We rent ready-to-fly racing quadcopters to clubs and indoor events, where beginners crash them all day. We need a bare FPV (first-person-view) racing frame with its camera fitted; our staff add the motors, propellers, electronics and battery.

1. Supply 1,000 frames a year.
2. Motor spacing is 115 mm across the diagonal. It must take propellers up to 3 inches and our 14 mm diameter motors, which fix with M2 screws on a 9 mm circle.
3. It carries 65 g of equipment. Each motor pulls up to 1.2 N.
4. The frame with its camera weighs no more than 20 g.
5. Our 1.6 mm flight boards have M2 holes on a 25.4 mm square, turned 45 degrees to the flight direction. Some aircraft use a single board on a 16 mm square, not turned.
6. The battery is held by a 15 mm wide strap.
7. The camera is the 14 mm wide type with M2 threads in its sides, running on 5 V and 0.6 W. Staff set its upward tilt by hand, at least from 20 to 35 degrees. It must keep that angle through a 100 g knock.
8. Hold two receiver antennas in 2 mm tubes and one video antenna in a 3 mm sleeve, with their holders clear of the propellers.
9. It survives a 20 N push by hand down on any motor position or on the top, and backward or sideways at the video antenna.
10. Customers handle it bare-handed. No edge may cut skin, wires or strap. Crash damage must be visible at return and must not leave splinters.
11. Event staff replace damaged pieces with hand tools, and reach the flight board without removing motors.
12. Without propellers, antennas and battery it fits a case slot 115 mm square and 45 mm high.

# The design

**What 115 mm and 3 inches leave over**

The motors sit on a square, so neighbours are 115/√2 = 81.3 mm apart. Two 76.2 mm propellers leave 5.1 mm between their tips. Whatever stands up in the middle has to stay clear of the four discs.

In flight the loads are small: four motors give 4.8 N. The hand load governs. 20 N on one motor seat is about seventeen times that motor's thrust, on a long thin arm. The second governing figure is the 20 g limit.

**One plate or four loose arms**

Loose arms would let staff change one arm after a crash. They need a second plate to clamp them. At 1 mm thick over the 31 mm square that the bolts need, that is 2.7 g in aluminium, and eight M2 screws add about 2.4 g. On top of the 17.5 g reached below, the frame would weigh 22.6 g. I choose one flat plate with four arms, and the whole plate is the spare part.

The arms are 5.8 mm wide. Curved braces, 2.5 mm wide, tie the two front arms together and the two rear arms together. Each motor pad has three of the four screw holes, a 4.2 mm hole for the shaft end, and two prongs. The prongs reach 9.5 mm from the motor axis. The motor's own radius is 7 mm, so a wall meets the prong before the motor.

**A plate that bends instead of splintering**

Carbon laminate is the obvious material. With this outline at 2 mm it would weigh about 7 g. At roughly 600 MPa in bending it would bear about 65 N on a pad. But it breaks into splinters, and it can delaminate without showing it. Need 10 rules out both, so I use 7075-T6 aluminium, which yields at about 500 MPa and stays visibly bent.

Solid, the 2 mm aluminium plate weighs 13.1 g and takes the product to 21.0 g, over the limit. There are two ways down:

- A solid 1.5 mm plate weighs 9.8 g. Its arm has a second moment of 5.8 × 1.5³/12 = 1.6 mm⁴.
- A 2 mm plate with pockets 1.5 mm deep in the underside weighs 9.6 g. Its arm keeps 2.1 to 2.8 mm⁴.

The pockets win. One lies under the middle. The four under the arms start 25 mm from the centre, so the arm roots stay solid. Each is 2.6 mm wide near that end and widens to 3.8 mm at 36 mm, as the bending moment falls.

With 20 N on the pad, the moment at the pocket's inner end is 20 × 32.5 = 650 N mm. The section modulus is 2.46 mm³, which gives 264 MPa. At 36 mm it is 430/1.69 = 254 MPa. Local peaks at the pocket's corners may reach 300 MPa, an estimate to be tested.

**Cutting the plate at 1,000 a year**

A blanking die can't make the pockets, and neither can a laser. A router cuts holes, pockets and outline from sheet in one set-up with the underside up, so pockets and hole chamfers all open on that face. The pocket corners have a 1.2 mm radius for a small cutter. Tumbling then rounds the edges that would cut hands, wires or strap, and the plate is anodised black. It is symmetric both ways, so it can't be fitted back to front.

**One shell for camera and antennas**

The camera could hang between two small side plates, with separate antenna holders. That adds pieces and screws, and leaves the camera bare. A single domed pod with 1.6 mm walls holds the camera between its cheeks and carries two horns and a rear post for the antennas. It stands on four feet over the 25.4 mm bolt pattern.

A mould for this shape needs slides for the lens opening, the windows, both splayed horn bores and the antenna clip. That is a lot of tool for 1,000 a year. Nylon powder printing makes it in one piece without supports, and loose powder leaves through the windows and the open underside.

A soft elastomer would cushion crashes better. The rear ring, however, stands only 1.7 mm outside the propeller discs in plan. With 20 N sideways, a PA12 post bends by about 20 × 8.8³/(3 × 1,700 × 26) = 0.1 mm. An elastomer of about 60 MPa modulus would bend 28 times as far, nearly 3 mm, and could reach the blades. I take PA12 and give up the cushioning.

**Antennas in a stiff print**

Stiff nylon can't grip in a plain bore as rubber does. The horn bores therefore taper from 2.3 mm at the mouth, and a 2 mm tube wedges about 3 mm in. The rear ring has a 2.8 mm seat for the 3 mm sleeve and a 0.6 mm slit that lets it open. Below the seat the opening narrows to hold thinner antennas.

A 20 N push backward on the ring, 12 mm above the underside of the foot, bends the rear foot. That foot is 3.2 mm thick and about 6.9 mm wide at the nut's edge: 20 × 10.4/11.7 = 18 MPa, against a strength of 48 MPa. The other feet are 2 mm thick.

**A cap over the glass**

A bare glass lens would splinter in a crash and could cut a hand. A clear polycarbonate cap, 0.4 mm thick, covers its front and keeps the pieces in. The cap is thermoformed from sheet. It rests on the metal rim of the lens and stays clear of the glass, by 0.2 mm at the crown and 0.14 mm at the edge.

It is 0.06 mm tighter than the 12 mm lens head. That stretches it by 0.5%, or about 11.5 MPa, and presses it on with 11.5 × 0.4/6 = 0.77 MPa. Over 79 mm² and at a friction of 0.2, it takes 0.77 × 79 × 0.2 = 12 N to pull it off. A bore formed 0.06 mm too wide wouldn't grip at all, so the fit is to be tested on formed caps. At 100 g, the cap and the broken glass pull with only 0.0003 × 981 = 0.3 N.

**Setting the tilt and keeping it**

Two M2 × 4 screws pass through the cheeks into the camera. They are both the pivot and the clamp. Each squeezes 1.7 mm of nylon and enters the camera by 2.3 mm.

With its cap the camera weighs 3.3 g and has its centre of mass about 4.3 mm ahead of the pivot. At 100 g it turns with 0.0033 × 981 × 4.3 = 14 N mm. With 50 N in each screw, four rubbing faces at about 1.6 mm radius and a friction of 0.13 hold 4 × 50 × 0.13 × 1.6 = 42 N mm.

The 12 mm lens moves up and down in its opening, so the opening is oval: 13.8 mm wide and 16.9 mm tall. A bare lens would meet its rim at 15 and 40 degrees. The cap adds 0.37 mm all round. About 10 mm from the pivot that costs 2 to 3 degrees at each end, so the cap meets the rim at 17.5 and 37 degrees.

**Room for the boards**

Nylon spacers, 5 mm tall, stand between plate and pod. A 25.4 mm board lies on them, under the pod's feet. The M2 × 14 bolts then pass the nuts by 1.8 mm, and by 0.6 mm on the thicker rear foot. A board on the 16 mm holes sits between two nuts, 1.6 + 1.6 + 1.6 = 4.8 mm, just under the pod's rim.

The camera's three wires carry 5 V, ground and video. They make a slack loop on the plate for the tilt and end in a free plug for the flight board.

**Assembly and repair**

The bolts go up through the plate, and the tapped spacers clamp them there. They stay put when the pod comes off. The camera goes into the pod from below, slightly behind its seat, then forward into the lens opening. The tall rear window gives it that room. The two side screws follow, and the cap is pushed onto the lens from outside; it comes off again before a camera is changed. Then the pod goes on, then four nylon nuts, which cling to the thread under vibration. The windows above the feet let a 4 mm nut driver down. Four nuts free the pod and a 25.4 mm board; a 16 mm board has four more of its own. The motors stay on.

**Check against the brief**

1. 1,000 a year: all three processes suit it; not costed.
2. Spacing, motors and propellers: met, with 5.1 mm between tips.
3. 65 g and 1.2 N a motor: met. Thrust stresses an arm to about 16 MPa.
4. 20 g: met. Plate 9.6, pod 2.7, fasteners 1.9, camera with plugs 3.2 and lens cap 0.1 make 17.5 g; the three short wires add about 0.1 g. My own goal of 15.2 g is missed.
5. Boards: hole patterns met. The pod's rim is level with its feet, so any component under it would touch; to be tested with your boards. Where one does, the rim must be notched. On the 16 mm holes the upper nuts end 0.2 mm under the rim, so the screws must end flush; a taller stack needs longer spacers and bolts.
6. Strap: met with a 25.4 mm board, through slots 18.4 mm long. Under a 16 mm board it is missed for a flat strap: the nuts leave only about 16 − 4 = 12 mm, so the strap must gather there; to be tested. Either the strap's path moves clear of those nuts, or you agree to a narrower strap on these aircraft, which I have yet to ask.
7. Camera: supply met, 0.6/5 = 0.12 A through a 1 A plug, and tilt met with the cap on, 17.5 to 37 degrees. Holding at 100 g isn't shown yet. It takes 14/(4 × 0.13 × 1.6) = 17 N in each screw, and the squeezed nylon creeps, so what remains of the 50 N must be worked out; screw tension and friction are to be tested, and so is the picture through the cap.
8. Antennas: the holders' clearance is met, 1.7 mm at the closest. Their grip is unproven: a seat printed 0.2 mm too wide wouldn't hold the 3 mm sleeve, so the bores must be tried on printed pods and resized if they slip. A straight video sleeve passes between the rear propellers with only 1 mm a side in plan, so it must end short or rise above them.
9. 20 N: motor seats met at 264 MPa. At the antenna a backward push gives the foot 18 MPa, but peaks near the nut may reach 40 MPa; to be tested. A sideways push twists the foot, and that stress is still to be worked out. The top is to be tested.
10. Edges and damage: visible damage is met for the plate, by a metal that bends. Safe edges are not settled: the plate's edges and the inner edges of the pod's windows are drawn square, so the radius that finishing must leave has to be set and measured. Whether tumbling reaches the edges inside the 2.8 mm strap slots, and how the pod breaks, is to be tested. The lens's glass can still splinter, but inside a clear cap, which shows the damage and grips with 12 N against the 0.3 N that pulls on it at 100 g. That grip is calculated and is to be tested on formed caps. Whether the cap keeps every piece in after a hard direct hit must be proved by crash tests before release.
11. Repair: met, with a 1.3 mm key and a 4 mm nut driver. The video antenna's lead runs over the rear nut, so it is moved aside first.
12. Case slot: met, 100.3 mm square and 37.6 mm high, or 39.2 mm with a flight board under the pod.

The weak spots stay open. With peaks of 300 MPa at 20 N, an arm starts to yield at about 20 × 500/300 = 33 N, so a hard crash bends the plate where carbon would survive. With peaks of 40 MPa at 20 N, a thumb pressing with about 20 × 48/40 = 24 N on the antenna ring could overload the rear foot. The lens and its cap stand proud of the pod and take a direct hit themselves. I must ask you whether your crashes allow these limits, and have no answer yet. If not, the plate needs shallower pockets, the rear foot more thickness and a longer bolt, and the lens a guard.

design.py (build123d, millimetres) builds the pieces and their assembly, and ends with product, the parts list, where each made piece names the folder of its shop programs. Its other words: bodies: what moves as one, the first standing still; joins: how the copies of a body hold; joints: a tree, each at 0 in the pose drawn; holds_by: the pair that keeps a setting, or hand, or load; stops: copies that meet at the end of a range; cables: drawn only; order: each copy with the way it comes from, and how far; show: about six seconds of the product at work; carries: the load of its use; yearly: how many are made in a year; spec: the ratings, loads, sizes and flows of such a product; tools: tool points with their payload.

FILE: design.py
"""115 mm FPV racing quadcopter frame: one-piece plate, printed pod and nano camera. The lens looks toward -y.

The frame is sold without motors, flight controller and battery, so its only joint is the camera's tilt, set by hand.
"""

from functools import cache
from math import cos, hypot, radians, sin, sqrt, tan

from build123d import *


# Standard faces
WHEELBASE = 115  # motor to motor, across the diagonal
MOTOR_PCD = 9  # 11xx motor face: M2 on a 9 mm circle
POD_SQUARE = 25.4  # whoop board face: M2 on a 25.4 mm square, turned 45 degrees
STACK_SQUARE = 16  # nano stack face: M2 on a 16 mm square
CAMERA_W = 14  # nano camera seat: 14 x 14 mm, M2 side screws
M2, M2_PITCH, M2_CLEAR = 2, 0.4, 2.2
MOTOR_AT = WHEELBASE / 2 / sqrt(2)
BOLT_AT = POD_SQUARE / sqrt(2)

# Plate
PLATE_T = 2
ARM_W = 5.8
BRACE_AT, BRACE_W, BRACE_R = 27.8, 2.5, 80  # inner edge: its distance from the centre, and its radius
BRACE_BLEND_R, WINDOW_CORNER_R = 12, 1.6
PRONG_REACH, PRONG_R, FORK_R = 9.5, 1.8, 5.2
PAD_LOBE_R, PAD_BAY_R, PAD_NECK_R = 2.4, 6.5, 4
SHAFT_HOLE, MOTOR_HOLE = 4.2, 2.1
LOBE_R, SIDE_BAY_R, END_BAY_R = 3.1, 6.5, 4.2
STRAP_AT, STRAP_L, STRAP_W = 12.1, 18.4, 2.8
CENTRE_HOLE = 8  # lightening hole under the pod
LEAD_IN = 0.3  # chamfer of the screw holes on the underside
POCKET_DEPTH, POCKET_R = 1.5, 1.2
ARM_POCKET = [(25, -1.3), (36, -1.9), (52.2, -1.9), (54.3, 0), (54.3, 2), (49.5, 2.3), (40, 6.3), (40, 1.9), (36, 1.9), (25, 1.3)]  # along and across the arm
CENTRE_POCKET = [(9.7, 5.8), (5.8, 5.8), (5.8, 10.4), (1.5, 14.6)]  # x and y of one quarter

# Fasteners
# The bolts take a 1.6 mm board between spacers and pod, and still pass the nut on the thick rear foot by 1.5 threads.
BOLT_L = 14
BOLT_HEAD_D, BOLT_HEAD_H, BOLT_HEAD_R = 3.5, 1.3, 0.9  # button heads under the plate
HEX_AF, HEX_CHAMFER, SPACER_H, NUT_H = 4, 0.45, 5, 1.6
SCREW_L, SCREW_HEAD_D, SCREW_HEAD_H, SCREW_HEAD_R = 4, 3.8, 0.7, 0.15
KEY_AF, KEY_DEPTH, TIP_CHAMFER = 1.3, 1, 0.2

# Pod; heights count from the underside of its feet
WALL = 1.6
FOOT_T, FOOT_R, RIM_H, RIM_W = 2, 3, 1.6, 2
POD_HOLE = 2.5  # printed clearance hole for M2
REAR_FOOT_T, REAR_FOOT_W, REAR_FOOT_L = 3.2, 7, 7.8  # this foot carries the antenna post
DRIVER_D, DRIVER_CORNER_R = 7.2, 0.8  # room over the rear foot for a 4 mm socket, ISO 2725-1, 6.9 outside
# The skin's right half, level by level: height, then x and y of nose, shoulder, cheek (at -y and +y), haunch and tail.
SKIN = [
    (RIM_H, (2.3, -19.9), (9.7, -9.9), (19.7, 2.3), (9.6, 9.6), (2.3, 19.8)),
    (5, (3.0, -16.7), (9.3, -9.5), (15.9, 2.8), (9.4, 9.2), (2.9, 16.2)),
    (9, (3.3, -13.6), (8.9, -9.0), (12.9, 3.3), (9.5, 9.0), (3.4, 13.1)),
    (13, (3.4, -11.9), (8.4, -8.5), (11.2, 3.4), (9.4, 8.8), (3.6, 11.3)),
    (17, (3.3, -10.8), (7.9, -8.0), (10.3, 3.4), (9.1, 8.4), (3.6, 10.0)),
    (21, (3.0, -9.2), (7.2, -6.9), (9.5, 3.1), (8.6, 7.4), (3.5, 8.6)),
    (24, (2.4, -6.9), (5.8, -5.3), (7.9, 2.5), (6.9, 5.7), (2.8, 6.7)),
    (26, (1.6, -4.3), (3.8, -3.3), (5.2, 1.6), (4.1, 3.3), (1.7, 4.1)),
    (26.8, (0.8, -2.4), (2.0, -1.8), (2.8, 0.8), (2.1, 1.6), (0.9, 2.1)),
    (27, (0.4, -1.1), (0.9, -0.8), (1.3, 0.4), (1.0, 0.7), (0.4, 1.0)),
]
CHEEK_X, CHEEK_KNEE, CHEEK_KNEE_R, CHEEK_FLARE, CHEEK_END = 8.9, 11.4, 4, 32, 4.5  # flat above the knee, flaring below it
CREASE_R = 1.5
SIDE_WINDOW_W, SIDE_WINDOW_H, SIDE_WINDOW_EAVE, SIDE_SILL_R, SIDE_EAVE_R = 13.4, 10, 8.2, 3, 1.2
FRONT_WINDOW_FROM, FRONT_WINDOW_W, FRONT_WINDOW_H = -9, 8.8, 8.1
REAR_WINDOW_FROM, REAR_WINDOW_W, REAR_WINDOW_H = 3, 14.8, 20  # the camera's way in
END_WINDOW_R, WINDOW_EDGE_R = 2, 0.3
LENS_OPENING_W = 13.8
LENS_OPENING_UP, LENS_OPENING_DOWN = 8, 8.9
PIVOT_H, SPOT_FACE_D, SPOT_FACE_DEPTH = 13.2, 4.4, 0.2
BOSS_D, BOSS_T = 4.4, 1.3  # conical pads inside the cheeks that lead the camera in and grip it
HORN_TIP, HORN_RISE, HORN_SPLAY = (9.2, 6.1, 27.6), 34, 23
HORN_D, HORN_L, HORN_EDGE_R, HORN_ROOT_R = 4.5, 10, 0.4, 1
HORN_MOUTH, HORN_THROAT = 2.3, 1.4  # a tapered bore, in which a receiver antenna's 2 mm tube wedges
POST = [(0, 20.4, 6, 5.2), (1.5, 21.2, 6, 5.8), (3.2, 22.2, 5.8, 5.8), (5, 23.3, 4.8, 4.9), (7, 24, 4.2, 4.3), (8.4, 24.3, 4.7, 4), (9.8, 24.3, 5.8, 2.8)]
POST_ROUND = 0.3  # a section's corner radius, as a share of its thickness
RING_AT, RING_D, RING_T, RING_RISE, RING_EDGE_R = (23.9, 12), 8, 3.2, 10, 0.5
# The ring is a slit clip: its seat is tight on the video antenna's 3 mm sleeve, and narrows downward to wedge thinner ones.
CLIP_SEAT_D, CLIP_SEAT_AT, CLIP_WEDGE_D, CLIP_WEDGE_AT, CLIP_SLIT = 2.8, 0.9, 1.4, -1.7, 0.6

# Camera; distances count along the lens from the pivot
TILT, TILT_MIN, TILT_MAX = 30, 17.5, 37  # degrees upward: as set, and where the lens cap meets the rim of the opening
CASE_BACK, CASE_FRONT, CASE_R, CASE_WALL = -3.2, 2.2, 1.5, 0.8
HOLDER_D, HOLDER_END, TAP_DEPTH = 10, 6.4, 2.8
BARREL_D, BARREL_START, BARREL_BORE = 8, 1.5, 5  # M8 x 0.5 lens thread
LOCK_RING_D, LOCK_RING_T = 10.4, 1.2
LENS_D, LENS_END, LENS_HEAD_L, LENS_TAPER_L, LENS_EDGE = 12, 12.4, 2.4, 1, 0.3
GLASS_D, GLASS_CROWN, GLASS_SEAT, PUPIL_D = 10.2, 0.7, 0.6, 3.2
CAP_T, CAP_GAP, CAP_GRIP, CAP_FLAT_D = 0.4, 0.2, 0.06, 6  # a clear cap over the lens, which keeps broken glass in
BOARD_T, SENSOR_W, CHIP_W, CHIP_T = 0.8, 5, 6, 0.8
PLUG_W, PLUG_T, PLUG_L, PLUG_KEY, WIRE_PITCH, WIRE_D = 4.4, 2.2, 4, 0.4, 1.25, 0.8  # three pins at 1.25 mm pitch
SOCKET_AT, SOCKET_WALL, SOCKET_DEPTH, PLUG_GRIP = -5.5, 0.5, 3, 0.06  # its mouth opens downward
LOOSE_PLUG_AT, LOOSE_PLUG_TURN = (0.6, 6.2), 25  # where the lead's free end lies on the plate
LOOP_AT, LOOP_R, LOOP_RISE = (2, -6), 4.3, 2.5  # the lead's slack

# Loads
THRUST = 1.2  # N, one 1104 motor at full throttle, an estimate
PAYLOAD = 0.065
HAND = 20  # N

# Heights in the assembly
PLATE_Z = BOLT_HEAD_H
DECK_Z = PLATE_Z + PLATE_T
POD_Z = DECK_Z + SPACER_H
PIVOT_Z = POD_Z + PIVOT_H

BOLTS = [(BOLT_AT, 0), (0, BOLT_AT), (-BOLT_AT, 0), (0, -BOLT_AT)]
FEET_T = [REAR_FOOT_T if y > 0 else FOOT_T for _, y in BOLTS]
MOTORS = [(sx * MOTOR_AT, sy * MOTOR_AT) for sx, sy in ((1, 1), (-1, 1), (-1, -1), (1, -1))]
MOTOR_SCREWS = [spot for x, y in MOTORS for spot in ((x, y + MOTOR_PCD / 2), (x + x / MOTOR_AT * MOTOR_PCD / 2, y), (x, y - MOTOR_PCD / 2))]
STACK_SCREWS = [(sx * STACK_SQUARE / 2, sy * STACK_SQUARE / 2) for sx, sy in ((1, 1), (-1, 1), (-1, -1), (1, -1))]
THROUGH = BOLT_AT + 2 * FOOT_R  # a cut of this length leaves the pod
UP = (Align.CENTER, Align.CENTER, Align.MIN)
DOWN = (Align.CENTER, Align.CENTER, Align.MAX)
ALONG_ARM, ACROSS_ARM = Vector(1, 1).normalized(), Vector(-1, 1).normalized()


def toward(start, goal, distance):
    return start + (goal - start).normalized() * distance


def apex(a, from_a, b, from_b):
    """The point at these distances from a and b, to the right of the way from a to b."""
    way, span = (b - a).normalized(), (b - a).length
    ahead = (from_a**2 - from_b**2 + span**2) / (2 * span)
    return a + way * ahead + Vector(way.Y, -way.X) * sqrt(from_a**2 - ahead**2)


def beside_arm(side, radius, point, distance, outward):
    """A round that touches one edge of the arm and has its centre at a distance from a point: the centre, and where it touches."""
    across = side * (ARM_W / 2 + radius)
    along = point.dot(ALONG_ARM) + outward * sqrt(distance**2 - (across - point.dot(ACROSS_ARM)) ** 2)
    return ALONG_ARM * along + ACROSS_ARM * across, ALONG_ARM * along + ACROSS_ARM * (side * ARM_W / 2)


def arc(start, end, centre, turn):
    """An arc about a centre; turn is 1 for counter-clockwise and -1 for clockwise."""
    chord = (end - start).normalized()
    return Edge.make_three_point_arc(start, centre + Vector(chord.Y, -chord.X) * (turn * (start - centre).length), end)


def plate_quarter():
    """A quarter of the plate's outline, and half of a window between brace and arms, as tangent lines and arcs."""
    motor, brace = Vector(MOTOR_AT, MOTOR_AT), Vector(0, BRACE_AT + BRACE_R)
    side_lobe, end_lobe, pad_lobe = Vector(BOLT_AT, 0), Vector(0, BOLT_AT), motor - Vector(0, MOTOR_PCD / 2)
    side_prong, end_prong = motor + Vector(PRONG_REACH - PRONG_R, 0), motor + Vector(0, PRONG_REACH - PRONG_R)
    side_bay, arm_root = beside_arm(-1, SIDE_BAY_R, side_lobe, LOBE_R + SIDE_BAY_R, 1)
    neck, arm_end = beside_arm(-1, PAD_NECK_R, pad_lobe, PAD_LOBE_R + PAD_NECK_R, -1)
    pad_bay = apex(pad_lobe, PAD_LOBE_R + PAD_BAY_R, side_prong, PRONG_R + PAD_BAY_R)
    fork = apex(side_prong, PRONG_R + FORK_R, end_prong, PRONG_R + FORK_R)
    blend = apex(brace, BRACE_R - BRACE_W - BRACE_BLEND_R, end_prong, PRONG_R + BRACE_BLEND_R)
    rounds = [(neck, -1, PAD_NECK_R), (pad_lobe, 1, PAD_LOBE_R), (pad_bay, -1, PAD_BAY_R), (side_prong, 1, PRONG_R), (fork, -1, FORK_R), (end_prong, 1, PRONG_R), (blend, -1, BRACE_BLEND_R)]
    blend_end = toward(brace, blend, BRACE_R - BRACE_W)
    joints = [arm_end, *(toward(a[0], b[0], a[2]) for a, b in zip(rounds, rounds[1:])), blend_end]
    lobe_end = toward(side_lobe, side_bay, LOBE_R)
    outline = [
        arc(Vector(BOLT_AT + LOBE_R, 0), lobe_end, side_lobe, 1),
        arc(lobe_end, arm_root, side_bay, -1),
        Edge.make_line(arm_root, arm_end),
        *(arc(a, b, centre, turn) for a, b, (centre, turn, _) in zip(joints, joints[1:], rounds)),
        arc(blend_end, Vector(0, BRACE_AT + BRACE_W), brace, -1),
    ]
    end_bay, edge_start = beside_arm(1, END_BAY_R, end_lobe, LOBE_R + END_BAY_R, 1)
    corner, edge_end = beside_arm(1, WINDOW_CORNER_R, brace, BRACE_R + WINDOW_CORNER_R, -1)
    lobe_end, corner_end = toward(end_lobe, end_bay, LOBE_R), toward(brace, corner, BRACE_R)
    window = [
        arc(Vector(0, BOLT_AT + LOBE_R), lobe_end, end_lobe, -1),
        arc(lobe_end, edge_start, end_bay, 1),
        Edge.make_line(edge_start, edge_end),
        arc(edge_end, corner_end, corner, 1),
        arc(corner_end, Vector(0, BRACE_AT), brace, -1),
    ]
    return outline, window


def pocket_corners():
    """The corners of the pocket under one arm, and of the one under the middle."""
    arm = [tuple(ALONG_ARM * along + ACROSS_ARM * across)[:2] for along, across in ARM_POCKET]
    half = [*CENTRE_POCKET, *((-x, y) for x, y in reversed(CENTRE_POCKET))]
    return arm, [*half, *((-x, -y) for x, y in half)]


def plate_pockets():
    arm, centre = pocket_corners()
    with BuildSketch() as pockets:
        Polygon(*arm, align=None)
        mirror(about=Plane.YZ)
        mirror(about=Plane.XZ)
        Polygon(*centre, align=None)
        fillet(pockets.vertices(), POCKET_R)
    return pockets.sketch


def make_main_plate():
    outline, window = plate_quarter()
    with BuildPart() as plate:
        with BuildSketch():
            with BuildLine():
                add(outline)
                mirror(about=Plane.YZ)
                mirror(about=Plane.XZ)
            make_face()
            with BuildSketch(mode=Mode.PRIVATE) as opening:
                with BuildLine():
                    add(window)
                    mirror(about=Plane.YZ)
                make_face()
            with PolarLocations(0, 2):
                add(opening.sketch, mode=Mode.SUBTRACT)
            with GridLocations(2 * STRAP_AT, 0, 2, 1):
                SlotOverall(STRAP_L, STRAP_W, rotation=90, mode=Mode.SUBTRACT)
            Circle(CENTRE_HOLE / 2, mode=Mode.SUBTRACT)
            with Locations(MOTORS):
                Circle(SHAFT_HOLE / 2, mode=Mode.SUBTRACT)
        extrude(amount=PLATE_T)
        extrude(plate_pockets(), amount=POCKET_DEPTH, dir=(0, 0, 1), mode=Mode.SUBTRACT)
        for spots, d in ((MOTOR_SCREWS, MOTOR_HOLE), (BOLTS + STACK_SCREWS, M2_CLEAR)):
            with Locations([Location((x, y, 0), (180, 0, 0)) for x, y in spots]):
                CounterSinkHole(d / 2, d / 2 + LEAD_IN, counter_sink_angle=90)
    return plate.part


def level(height, points):
    """A section of the pod: a smooth curve through the six points of its right half, rounded off at both ends, and its mirror image."""
    nose, shoulder, *_, haunch, tail = points
    front, back = (0, nose[1] + (nose[1] - shoulder[1]) / 8), (0, tail[1] + (tail[1] - haunch[1]) / 8)
    spots = [Vector(x, y, height) for x, y in (front, *points, back)]
    half = Edge.make_spline(spots, [Vector(2 * nose[0], 0), Vector(-2 * tail[0], 0)], parameters=[0, *(k + 0.5 for k in range(6)), 6], scale=False)
    return Wire([half, half.mirror(Plane.YZ)])


def skin_rows():
    return [(h, [nose, shoulder, (cheek[0], -cheek[1]), cheek, haunch, tail]) for h, nose, shoulder, cheek, haunch, tail in SKIN]


def room_rows():
    """The skin's rows, moved in by the wall."""
    rows, room = skin_rows(), []
    for k, (h, points) in enumerate(rows):
        (h0, below), (h1, above) = rows[max(k - 1, 0)], rows[min(k + 1, len(rows) - 1)]
        lean = (sum(hypot(*p) for p in below) - sum(hypot(*p) for p in above)) / len(points) / (h1 - h0)
        drop, inset = (WALL * lean / hypot(1, lean), WALL / hypot(1, lean)) if k else (0, RIM_W)
        moved = []
        for (x0, y0), (x, y), (x1, y1) in zip([(-points[0][0], points[0][1]), *points], points, [*points[1:], (-points[-1][0], points[-1][1])]):
            step = inset / hypot(x1 - x0, y1 - y0)
            moved.append((x - (y1 - y0) * step, y + (x1 - x0) * step))
        room.append((h - drop, moved))
    return room


def dome(rows):
    """A loft through the rows, on an upright rim that reaches down to the underside of the feet."""
    sections = [level(h, points) for h, points in rows]
    with BuildPart() as body:
        add(Solid.make_loft(sections))
        extrude(Face(sections[0]), amount=rows[0][0], dir=(0, 0, -1))
    return body.part


def beyond_cheeks(x):
    """All that lies outside two flat cheeks at this distance from the middle."""
    top, toe = SKIN[-1][0] + 1, x + (CHEEK_KNEE - CHEEK_END) * tan(radians(CHEEK_FLARE))
    with BuildPart() as cut:
        with BuildSketch(Plane.XZ) as side:
            Polygon((x, top), (x, CHEEK_KNEE), (toe, CHEEK_END), (THROUGH, CHEEK_END), (THROUGH, top), align=None)
            fillet(side.vertices().sort_by_distance((x, CHEEK_KNEE))[0], CHEEK_KNEE_R)
            mirror(about=Plane.YZ)
        extrude(amount=THROUGH, both=True)
    return cut.part


def pod_room():
    """The hollow under the dome. The feet and the two camera bosses stand into it."""
    with BuildPart() as room:
        add(dome(room_rows()))
        add(beyond_cheeks(CHEEK_X - WALL), mode=Mode.SUBTRACT)
        with Locations(BOLTS):
            Cylinder(FOOT_R, FOOT_T, align=UP, mode=Mode.SUBTRACT)
        with Locations([Location((side * CAMERA_W / 2, 0, PIVOT_H), (0, side * 90, 0)) for side in (1, -1)]):
            Cone(BOSS_D / 2, BOSS_D / 2 + BOSS_T, BOSS_T, align=UP, mode=Mode.SUBTRACT)
    return room.part


def end_window(y, width, sill, height):
    """The outline of the front or rear window. Its sill is the top of the foot."""
    with BuildSketch(Plane.XZ.offset(-y)) as window:
        with Locations((0, (sill + height) / 2)):
            RectangleRounded(width, height - sill, END_WINDOW_R)
    return window.sketch


def clip_opening():
    """The antenna's seat, the wedge under it and the slit over it."""
    lean = (CLIP_SEAT_D - CLIP_WEDGE_D) / 2 / (CLIP_SEAT_AT - CLIP_WEDGE_AT)
    seat, wedge = (Vector(0, at) + Vector(sqrt(1 - lean**2), -lean) * (d / 2) for at, d in ((CLIP_SEAT_AT, CLIP_SEAT_D), (CLIP_WEDGE_AT, CLIP_WEDGE_D)))
    with BuildSketch() as opening:
        with BuildLine():
            ThreePointArc(seat, (0, CLIP_SEAT_AT + CLIP_SEAT_D / 2), (-seat.X, seat.Y))
            ThreePointArc(wedge, (0, CLIP_WEDGE_AT - CLIP_WEDGE_D / 2), (-wedge.X, wedge.Y))
            Line(seat, wedge)
            Line((-seat.X, seat.Y), (-wedge.X, wedge.Y))
        make_face()
        Rectangle(CLIP_SLIT, RING_D, align=(Align.CENTER, Align.MIN))
    return opening.sketch


def antenna_post():
    """The rear foot and the post on it, with the ring that holds the video antenna. Nothing hangs below the foot, where a board lies."""
    ring = Plane((0, *RING_AT), x_dir=(-1, 0, 0), z_dir=(0, cos(radians(RING_RISE)), sin(radians(RING_RISE))))
    with BuildPart() as post:
        with Locations(ring):
            Cylinder(RING_D / 2, RING_T)
        fillet(post.edges().filter_by(GeomType.CIRCLE), RING_EDGE_R)
        for h, y, width, thickness in POST:
            with BuildSketch(Plane.XY.offset(h)):
                with Locations((0, y)):
                    RectangleRounded(width, thickness, POST_ROUND * thickness)
        loft()
        extrude(ring * clip_opening(), amount=RING_T, both=True, mode=Mode.SUBTRACT)
        with BuildSketch():
            with Locations((0, BOLT_AT - FOOT_R)):
                SlotOverall(REAR_FOOT_L, REAR_FOOT_W, rotation=90, align=(Align.MIN, Align.CENTER))
        extrude(amount=REAR_FOOT_T)
        with BuildPart(mode=Mode.SUBTRACT) as driver:
            with Locations((0, BOLT_AT, REAR_FOOT_T)):
                Cylinder(DRIVER_D / 2, THROUGH, align=UP)
            fillet(driver.edges().sort_by(Axis.Z)[0], DRIVER_CORNER_R)
    return post.part


@cache
def make_pod():
    rise, splay = radians(HORN_RISE), radians(HORN_SPLAY)
    horns = [Plane((s * HORN_TIP[0], *HORN_TIP[1:]), x_dir=(cos(splay), -s * sin(splay), 0), z_dir=(s * cos(rise) * sin(splay), cos(rise) * cos(splay), sin(rise))) for s in (1, -1)]
    lens = Plane((0, 0, PIVOT_H), x_dir=(1, 0, 0), z_dir=(0, -cos(radians(TILT)), sin(radians(TILT))))
    with BuildPart() as pod:
        # Dome with flat cheeks
        add(dome(skin_rows()))
        add(beyond_cheeks(CHEEK_X), mode=Mode.SUBTRACT)
        fillet([edge for edge in pod.edges(Select.NEW) if edge.center().Z > CHEEK_END + WALL / 2], CREASE_R)
        # Horns, blended into the dome
        with Locations(*horns):
            Cylinder(HORN_D / 2, HORN_L, align=DOWN)
        fillet(pod.edges(Select.NEW), HORN_ROOT_R)
        fillet(pod.edges().filter_by(GeomType.CIRCLE).sort_by(Axis.Z)[-2:], HORN_EDGE_R)
        # Lens opening and rear window
        with BuildSketch(lens.offset(LENS_END / 2)):
            with Locations((0, (LENS_OPENING_UP - LENS_OPENING_DOWN) / 2)):
                Ellipse(LENS_OPENING_W / 2, (LENS_OPENING_UP + LENS_OPENING_DOWN) / 2)
        extrude(amount=THROUGH, mode=Mode.SUBTRACT)
        fillet(pod.edges(Select.NEW), WINDOW_EDGE_R)
        extrude(end_window(REAR_WINDOW_FROM, REAR_WINDOW_W, REAR_FOOT_T, REAR_WINDOW_H), amount=-THROUGH, mode=Mode.SUBTRACT)
        fillet(pod.edges(Select.NEW), WINDOW_EDGE_R)
        # Front window
        extrude(end_window(FRONT_WINDOW_FROM, FRONT_WINDOW_W, FOOT_T, FRONT_WINDOW_H), amount=THROUGH, mode=Mode.SUBTRACT)
        fillet(pod.edges(Select.NEW), WINDOW_EDGE_R)
        # Arched side windows
        with BuildSketch(Plane.YZ) as arch:
            with BuildLine():
                half = SIDE_WINDOW_W / 2
                Polyline((-half, SIDE_WINDOW_EAVE), (-half, FOOT_T), (half, FOOT_T), (half, SIDE_WINDOW_EAVE))
                ThreePointArc((half, SIDE_WINDOW_EAVE), (0, SIDE_WINDOW_H), (-half, SIDE_WINDOW_EAVE))
            make_face()
            fillet(arch.vertices().group_by(Axis.Y)[-1], SIDE_EAVE_R)
            fillet(arch.vertices().group_by(Axis.Y)[0], SIDE_SILL_R)
        extrude(amount=THROUGH, both=True, mode=Mode.SUBTRACT)
        fillet([edge for edge in pod.edges(Select.NEW) if abs(edge.center().X) > CHEEK_X], WINDOW_EDGE_R)
        # Hollow, and the antenna post
        add(pod_room(), mode=Mode.SUBTRACT)
        add(antenna_post())
        # Holes for antennas, bolts and camera screws
        with Locations(*horns):
            Cone(HORN_THROAT / 2, HORN_MOUTH / 2, HORN_L, align=DOWN, mode=Mode.SUBTRACT)
        with Locations([Location((x, y, 0), (180, 0, 0)) for x, y in BOLTS]):
            CounterSinkHole(POD_HOLE / 2, POD_HOLE / 2 + LEAD_IN, REAR_FOOT_T, counter_sink_angle=90)
        with Locations([Location((side * CHEEK_X, 0, PIVOT_H), (0, side * 90, 0)) for side in (1, -1)]):
            Cylinder(POD_HOLE / 2, CHEEK_X, mode=Mode.SUBTRACT)
            with Locations((0, 0, -SPOT_FACE_DEPTH)):
                Cylinder(SPOT_FACE_D / 2, WALL, align=UP, mode=Mode.SUBTRACT)
    return pod.part


def make_camera_case():
    """The camera's parts are built about its pivot: x across, y up, z along the lens."""
    with BuildPart() as case:
        with BuildSketch(Plane.XY.offset(CASE_BACK)):
            RectangleRounded(CAMERA_W, CAMERA_W, CASE_R)
        extrude(amount=CASE_FRONT - CASE_BACK)
        chamfer(case.faces().sort_by(Axis.Z)[-1].edges(), LEAD_IN)
        Cylinder(HOLDER_D / 2, HOLDER_END, align=UP)
        Cylinder(BARREL_D / 2, 2 * HOLDER_END, mode=Mode.SUBTRACT)
        with BuildSketch(Plane.XY.offset(CASE_BACK)):
            RectangleRounded(CAMERA_W - 2 * CASE_WALL, CAMERA_W - 2 * CASE_WALL, CASE_R - CASE_WALL)
        extrude(amount=BOARD_T, mode=Mode.SUBTRACT)
        with Locations([Location((side * CAMERA_W / 2, 0, 0), (0, side * 90, 0)) for side in (1, -1)]):
            Cylinder(M2 / 2, TAP_DEPTH, align=DOWN, mode=Mode.SUBTRACT)
    return case.part


def make_camera_board():
    """The image sensor sits in front, the video processor behind."""
    with BuildPart() as board:
        with BuildSketch(Plane.XY.offset(CASE_BACK)):
            RectangleRounded(CAMERA_W - 2 * CASE_WALL, CAMERA_W - 2 * CASE_WALL, CASE_R - CASE_WALL)
        extrude(amount=BOARD_T)
        with Locations((0, 0, CASE_BACK + BOARD_T)):
            Box(SENSOR_W, SENSOR_W, CHIP_T, align=UP)
        with Locations((0, CHIP_W / 3, CASE_BACK)):
            Box(CHIP_W, CHIP_W, CHIP_T, align=DOWN)
    return board.part


def plug_section(width):
    """A plug seen from its wires; the rib on top is its key."""
    with BuildSketch() as section:
        Rectangle(width, PLUG_T)
        with Locations((0, PLUG_T / 2)):
            Rectangle(WIRE_PITCH, 2 * PLUG_KEY)
    return section.sketch


def make_camera_socket():
    """Its mouth is at the origin and opens toward -y."""
    with BuildPart() as socket:
        Box(PLUG_W + 2 * SOCKET_WALL, SOCKET_DEPTH + SOCKET_WALL, PLUG_T + 2 * SOCKET_WALL, align=(Align.CENTER, Align.MIN, Align.CENTER))
        with BuildSketch(Plane.XZ):
            add(plug_section(PLUG_W - PLUG_GRIP))
        extrude(amount=-SOCKET_DEPTH, mode=Mode.SUBTRACT)
    return socket.part


def make_lead_plug():
    """The wires leave at the origin toward -y; the three contacts open at the other end."""
    with BuildPart() as plug:
        with BuildSketch(Plane.XZ):
            add(plug_section(PLUG_W))
        extrude(amount=-PLUG_L)
        with BuildSketch(Plane.XZ.offset(-PLUG_L)):
            with GridLocations(WIRE_PITCH, 0, 3, 1):
                Rectangle(WIRE_PITCH / 2, WIRE_PITCH / 2)
        extrude(amount=PLUG_L / 2, mode=Mode.SUBTRACT)
    return plug.part


def make_lens_barrel():
    neck, seat = LENS_END - LENS_HEAD_L, LENS_END - GLASS_SEAT
    with BuildPart() as barrel:
        with BuildSketch(Plane.XZ) as profile:
            Polygon(
                (BARREL_BORE / 2, BARREL_START), (BARREL_D / 2, BARREL_START), (BARREL_D / 2, neck - LENS_TAPER_L), (LENS_D / 2, neck), (LENS_D / 2, LENS_END),
                (GLASS_D / 2, LENS_END), (GLASS_D / 2, seat), (PUPIL_D / 2, seat), (PUPIL_D / 2, neck), (BARREL_BORE / 2, neck - LENS_TAPER_L), align=None,
            )
            chamfer(profile.vertices().sort_by_distance((LENS_D / 2, LENS_END))[0], LENS_EDGE)
        revolve(axis=Axis.Z)
    return barrel.part


def make_lens_lock_ring():
    with BuildPart() as ring:
        with BuildSketch(Plane.XY.offset(HOLDER_END)):
            Circle(LOCK_RING_D / 2)
            Circle(BARREL_D / 2, mode=Mode.SUBTRACT)
        extrude(amount=LOCK_RING_T)
        chamfer(ring.edges().filter_by(GeomType.CIRCLE).group_by(SortBy.RADIUS)[-1], LENS_EDGE)
    return ring.part


def make_lens_glass():
    """The front element: a meniscus, hollow behind over the pupil."""
    seat, rim = LENS_END - GLASS_SEAT, LENS_END - LENS_EDGE / 2
    with BuildPart() as glass:
        with BuildSketch(Plane.XZ):
            with BuildLine():
                Polyline((PUPIL_D / 2, seat), (GLASS_D / 2, seat), (GLASS_D / 2, rim))
                TangentArc((0, LENS_END + GLASS_CROWN), (GLASS_D / 2, rim), tangent=(1, 0))
                Line((0, LENS_END + GLASS_CROWN), (0, LENS_END))
                TangentArc((0, LENS_END), (PUPIL_D / 2, seat), tangent=(1, 0))
            make_face()
        revolve(axis=Axis.Z)
    return glass.part


def make_lens_cap():
    """It is pressed over the lens head, bears on the barrel's rim and clears the glass."""
    bore, neck, top = (LENS_D - CAP_GRIP) / 2, LENS_END - LENS_HEAD_L, LENS_END + GLASS_CROWN + CAP_GAP
    with BuildPart() as cap:
        with BuildSketch(Plane.XZ) as profile:
            Polygon(
                (bore, neck), (bore + CAP_T, neck), (bore + CAP_T, LENS_END + CAP_T), (GLASS_D / 2, LENS_END + CAP_T), (CAP_FLAT_D / 2, top + CAP_T),
                (0, top + CAP_T), (0, top), (CAP_FLAT_D / 2, top), (GLASS_D / 2, LENS_END), (bore, LENS_END), align=None,
            )
            fillet(profile.vertices().sort_by_distance((bore + CAP_T, LENS_END + CAP_T))[0], LENS_EDGE)
        revolve(axis=Axis.Z)
    return cap.part


def socket_screw(length, head_d, head_h, head_r):
    """An M2 screw with a hexagon socket; the head bears on z = 0."""
    with BuildPart() as screw:
        Cylinder(head_d / 2, head_h, align=UP)
        fillet(screw.edges().sort_by(Axis.Z)[-1], head_r)
        Cylinder(M2 / 2, length, align=DOWN)
        chamfer(screw.edges().sort_by(Axis.Z)[0], TIP_CHAMFER)
        with BuildSketch(Plane.XY.offset(head_h)):
            RegularPolygon(KEY_AF / 2, 6, major_radius=False)
        extrude(amount=-KEY_DEPTH, mode=Mode.SUBTRACT)
    return screw.part


def make_pod_bolt():
    return socket_screw(BOLT_L, BOLT_HEAD_D, BOLT_HEAD_H, BOLT_HEAD_R)


def make_camera_screw():
    return socket_screw(SCREW_L, SCREW_HEAD_D, SCREW_HEAD_H, SCREW_HEAD_R)


def threaded_hexagon(height):
    """M2 through, with chamfered corners."""
    corner = HEX_AF / sqrt(3)
    with BuildPart() as hexagon:
        Cylinder(corner + HEX_CHAMFER / 4, height, align=UP)
        chamfer(hexagon.edges().filter_by(GeomType.CIRCLE), HEX_CHAMFER)
        with BuildSketch():
            RegularPolygon(corner, 6)
            Circle(M2 / 2, mode=Mode.SUBTRACT)
        extrude(amount=height, mode=Mode.INTERSECT)
    return hexagon.part


def make_spacer():
    return threaded_hexagon(SPACER_H)


def make_nut():
    return threaded_hexagon(NUT_H)


CAMERA = Location((0, 0, PIVOT_Z), (90 - TILT, 0, 0))
SOCKET = CAMERA * Location((0, SOCKET_AT, CASE_BACK - SOCKET_WALL - PLUG_T / 2), (0, 180, 0))
CAMERA_PLUG = SOCKET * Location((0, SOCKET_DEPTH - PLUG_L, 0))
LOOSE_PLUG = Location((*LOOSE_PLUG_AT, DECK_Z + PLUG_T / 2), (0, 0, LOOSE_PLUG_TURN))


def lead_wire(pin, colour):
    """One wire of the camera's lead. It winds down from the camera into a slack loop on the plate, between the spacers."""
    across = pin * WIRE_PITCH
    start, end = Plane(CAMERA_PLUG * Location((-across, 0, 0))), Plane(LOOSE_PLUG * Location((-across, 0, 0)))
    (x, y), r, lying = LOOP_AT, LOOP_R - across, DECK_Z + PLUG_T / 2
    return {"d": WIRE_D, "finish": f"{colour} plastic", "through": [
        ["camera", list(start.origin), list(-start.y_dir)],
        ["frame", [x - r, y, lying + LOOP_RISE], [0, -1, -0.5]],
        ["frame", [x, y - r, lying + LOOP_RISE / 4], [1, 0, -0.2]],
        ["frame", [x + r, y, lying], [0, 1, 0]],
        ["frame", list(end.origin), list(end.y_dir)],
    ]}


if __name__ == "__main__":
    bolt, spacer, nut, screw, plug = make_pod_bolt(), make_spacer(), make_nut(), make_camera_screw(), make_lead_plug()
    assembly = Compound(children=[
        Location((0, 0, PLATE_Z)) * make_main_plate(),  # Main plate-1
        Location((0, 0, POD_Z)) * make_pod(),  # Pod-1
        *[Location((x, y, PLATE_Z), (180, 0, 0)) * bolt for x, y in BOLTS],  # Pod bolt
        *[Location((x, y, DECK_Z)) * spacer for x, y in BOLTS],  # Spacer
        *[Location((x, y, POD_Z + t)) * nut for (x, y), t in zip(BOLTS, FEET_T)],  # Nut
        CAMERA * make_camera_case(),  # Camera case-1
        CAMERA * make_camera_board(),  # Camera board-1
        SOCKET * make_camera_socket(),  # Camera socket-1
        CAMERA * make_lens_barrel(),  # Lens barrel-1
        CAMERA * make_lens_lock_ring(),  # Lens lock ring-1
        CAMERA * make_lens_glass(),  # Lens glass-1
        CAMERA * make_lens_cap(),  # Lens cap-1
        *[Location((side * (CHEEK_X - SPOT_FACE_DEPTH), 0, PIVOT_Z), (0, side * 90, 0)) * screw for side in (1, -1)],  # Camera screw
        CAMERA_PLUG * plug,  # Lead plug-1
        LOOSE_PLUG * plug,  # Lead plug-2
    ])

DOWN_STOP, UP_STOP = TILT_MIN - TILT, TILT_MAX - TILT
NANO_CAMERA = "14 mm nano FPV camera 1000 TVL, 5 V 0.6 W"
CAMERA_PARTS = ["Camera case-1", "Camera board-1", "Camera socket-1", "Lens barrel-1", "Lens lock ring-1", "Lens glass-1"]


def copies(name, count=4):
    return [f"{name}-{n + 1}" for n in range(count)]


def m2_thread(male, start, end):
    return {"male": male, "d": M2, "pitch": M2_PITCH, "from": start, "to": end}


product = {
    "name": "115 mm FPV racing quadcopter frame",
    "yearly": 1000,
    "pieces": {
        "Main plate": {"folder": "main_plate", "material": "aluminium 7075-T6", "finish": "#343336 anodised aluminium"},
        "Pod": {"folder": "pod", "material": "PA12", "finish": "#26272a plastic"},
        "Pod bolt": {"bought": f"button head socket screw M2 x {BOLT_L}", "material": "bolt steel 23MnB4", "finish": "blackened steel", "grams": 0.33,
                     "threads": [m2_thread(True, [0, 0, 0], [0, 0, -BOLT_L])]},
        "Spacer": {"bought": "nylon hexagon spacer M2 x 5, tapped through", "material": "PA6", "finish": "black plastic", "grams": 0.06,
                   "threads": [m2_thread(False, [0, 0, 0], [0, 0, SPACER_H])]},
        # Nylon nuts cling to the steel thread, which keeps them on while the frame shakes.
        "Nut": {"bought": "ISO4032 M2", "material": "PA6", "finish": "black plastic"},
        "Camera screw": {"bought": "thin head socket screw M2 x 4", "material": "bolt steel 23MnB4", "finish": "#5a5551 paint", "grams": 0.13,
                         "threads": [m2_thread(True, [0, 0, 0], [0, 0, -SCREW_L])]},
        "Camera case": {"bought": NANO_CAMERA, "material": "PC", "finish": "black plastic", "grams": 0.9,
                        "threads": [m2_thread(False, [side * CAMERA_W / 2, 0, 0], [side * (CAMERA_W / 2 - TAP_DEPTH), 0, 0]) for side in (1, -1)]},
        "Camera board": {"bought": NANO_CAMERA, "material": "FR4", "finish": "dark green plastic", "grams": 0.5},
        "Camera socket": {"bought": NANO_CAMERA, "material": "PA6", "finish": "white plastic", "grams": 0.06},
        "Lens barrel": {"bought": NANO_CAMERA, "material": "aluminium 6061-T6", "finish": "#141517 paint", "grams": 1.4},
        "Lens lock ring": {"bought": NANO_CAMERA, "material": "PC", "finish": "black plastic", "grams": 0.05},
        "Lens glass": {"bought": NANO_CAMERA, "material": "glass", "finish": "#20242e glass", "grams": 0.2},
        # The cap is clear, so it looks like the glass behind it.
        "Lens cap": {"folder": "lens_cap", "material": "PC", "finish": "#20242e glass"},
        "Lead plug": {"bought": "keyed 3-pin plug, 1.25 mm pitch, 1 A", "material": "PA6", "finish": "white plastic", "grams": 0.05},
    },
    "bodies": {"frame": ["Main plate-1", "Pod-1"], "camera": [*CAMERA_PARTS, "Lens cap-1", *copies("Camera screw", 2), "Lead plug-1"]},
    # The lead's other plug lies loose on the plate until the buyer fits a flight controller.
    "joins": [["Lens cap-1", "Lens barrel-1", "press"], ["Lead plug-1", "Camera socket-1", "press"], ["Lead plug-2", "Main plate-1", "rests"]],
    "joints": [{"name": "camera tilt", "type": "hinge", "on": "frame", "moves": "camera", "at": [0, 0, PIVOT_Z], "axis": [-1, 0, 0],
                "range": [DOWN_STOP, UP_STOP], "holds_by": ["Pod-1", "Camera case-1"]}],
    "stops": [{"joint": "camera tilt", "at": end, "between": ["Lens cap-1", "Pod-1"]} for end in (DOWN_STOP, UP_STOP)],
    # One rail: 5 V, 0.12 A from the buyer's flight controller, through the loose plug to the camera (red and black).
    "cables": [lead_wire(-1, "black"), lead_wire(0, "red"), lead_wire(1, "yellow")],
    "order": [
        {"put": ["Main plate-1"]},
        {"put": copies("Pod bolt"), "from": [0, 0, -1], "travel": BOLT_L + 2},
        {"put": copies("Spacer"), "from": [0, 0, 1], "travel": BOLT_L},
        {"group": "camera", "steps": [
            {"put": CAMERA_PARTS},
            {"put": ["Lead plug-1"], "from": list(-Plane(SOCKET).y_dir), "travel": 2 * PLUG_L},
        ]},
        {"group": "pod", "steps": [
            {"put": ["Pod-1"]},
            {"put": ["@camera"], "path": [[0, 3.5, -3], [0, 0, -30]]},
            {"put": ["Camera screw-1"], "from": [1, 0, 0], "travel": 2 * SCREW_L},
            {"put": ["Camera screw-2"], "from": [-1, 0, 0], "travel": 2 * SCREW_L},
            {"put": ["Lens cap-1"], "from": list(Plane(CAMERA).z_dir), "travel": LENS_END},
        ]},
        {"put": ["@pod"], "from": [0, 0, 1], "travel": BOLT_L},
        {"put": copies("Nut"), "from": [0, 0, 1], "travel": 30},
        # The free plug comes along on its lead with the pod, and is tucked in under the rim last
        {"put": ["Lead plug-2"], "from": [-1, 1, 0], "travel": THROUGH},
    ],
    "show": [
        {"move": {"camera tilt": DOWN_STOP}, "seconds": 1.2},
        {"move": {"camera tilt": UP_STOP}, "seconds": 1.8},
        {"move": {"camera tilt": DOWN_STOP}, "seconds": 1.8},
        {"move": {"camera tilt": 0}, "seconds": 1.2},
    ],
    "tools": [{"on": "Main plate-1", "at": [0, 0, DECK_Z], "payload_kg": PAYLOAD}],
    "carries": [{"on": ["Main plate-1"], "newtons": len(MOTORS) * THRUST}],  # the load's weight in a climb at full throttle
    "spec": {
        "grams": 15.2,
        "volts": 5,
        "watts": 0.6,
        # A 25.4 mm board lies on the spacers, or on grommets in their place. The pod's rim passes over the 16 mm holes:
        # one board between two nuts (4.8 mm) fits under it, and for a taller stack the pod is raised on longer spacers and bolts.
        "mates": [["Main plate-1", f"holes {STACK_SQUARE}"], ["Main plate-1", f"holes {POD_SQUARE}"], ["Main plate-1", f"PCD {MOTOR_PCD}"]],
        "loads": [
            {"on": "Main plate-1", "newtons": THRUST, "way": [0, 0, 1], "at": [*MOTORS[0], DECK_Z]},
            {"on": "Main plate-1", "newtons": HAND, "way": [0, 0, -1], "at": [*MOTORS[0], DECK_Z]},
            {"on": "Pod-1", "newtons": HAND, "way": [0, 0, -1], "at": [0, 0, POD_Z + SKIN[-1][0]]},
            {"on": "Pod-1", "newtons": HAND, "way": [0, 1, 0], "at": [0, RING_AT[0], POD_Z + RING_AT[1]]},
            {"on": "Pod-1", "newtons": HAND, "way": [-1, 0, 0], "at": [RING_D / 2, RING_AT[0], POD_Z + RING_AT[1]]},
        ],
    },
}
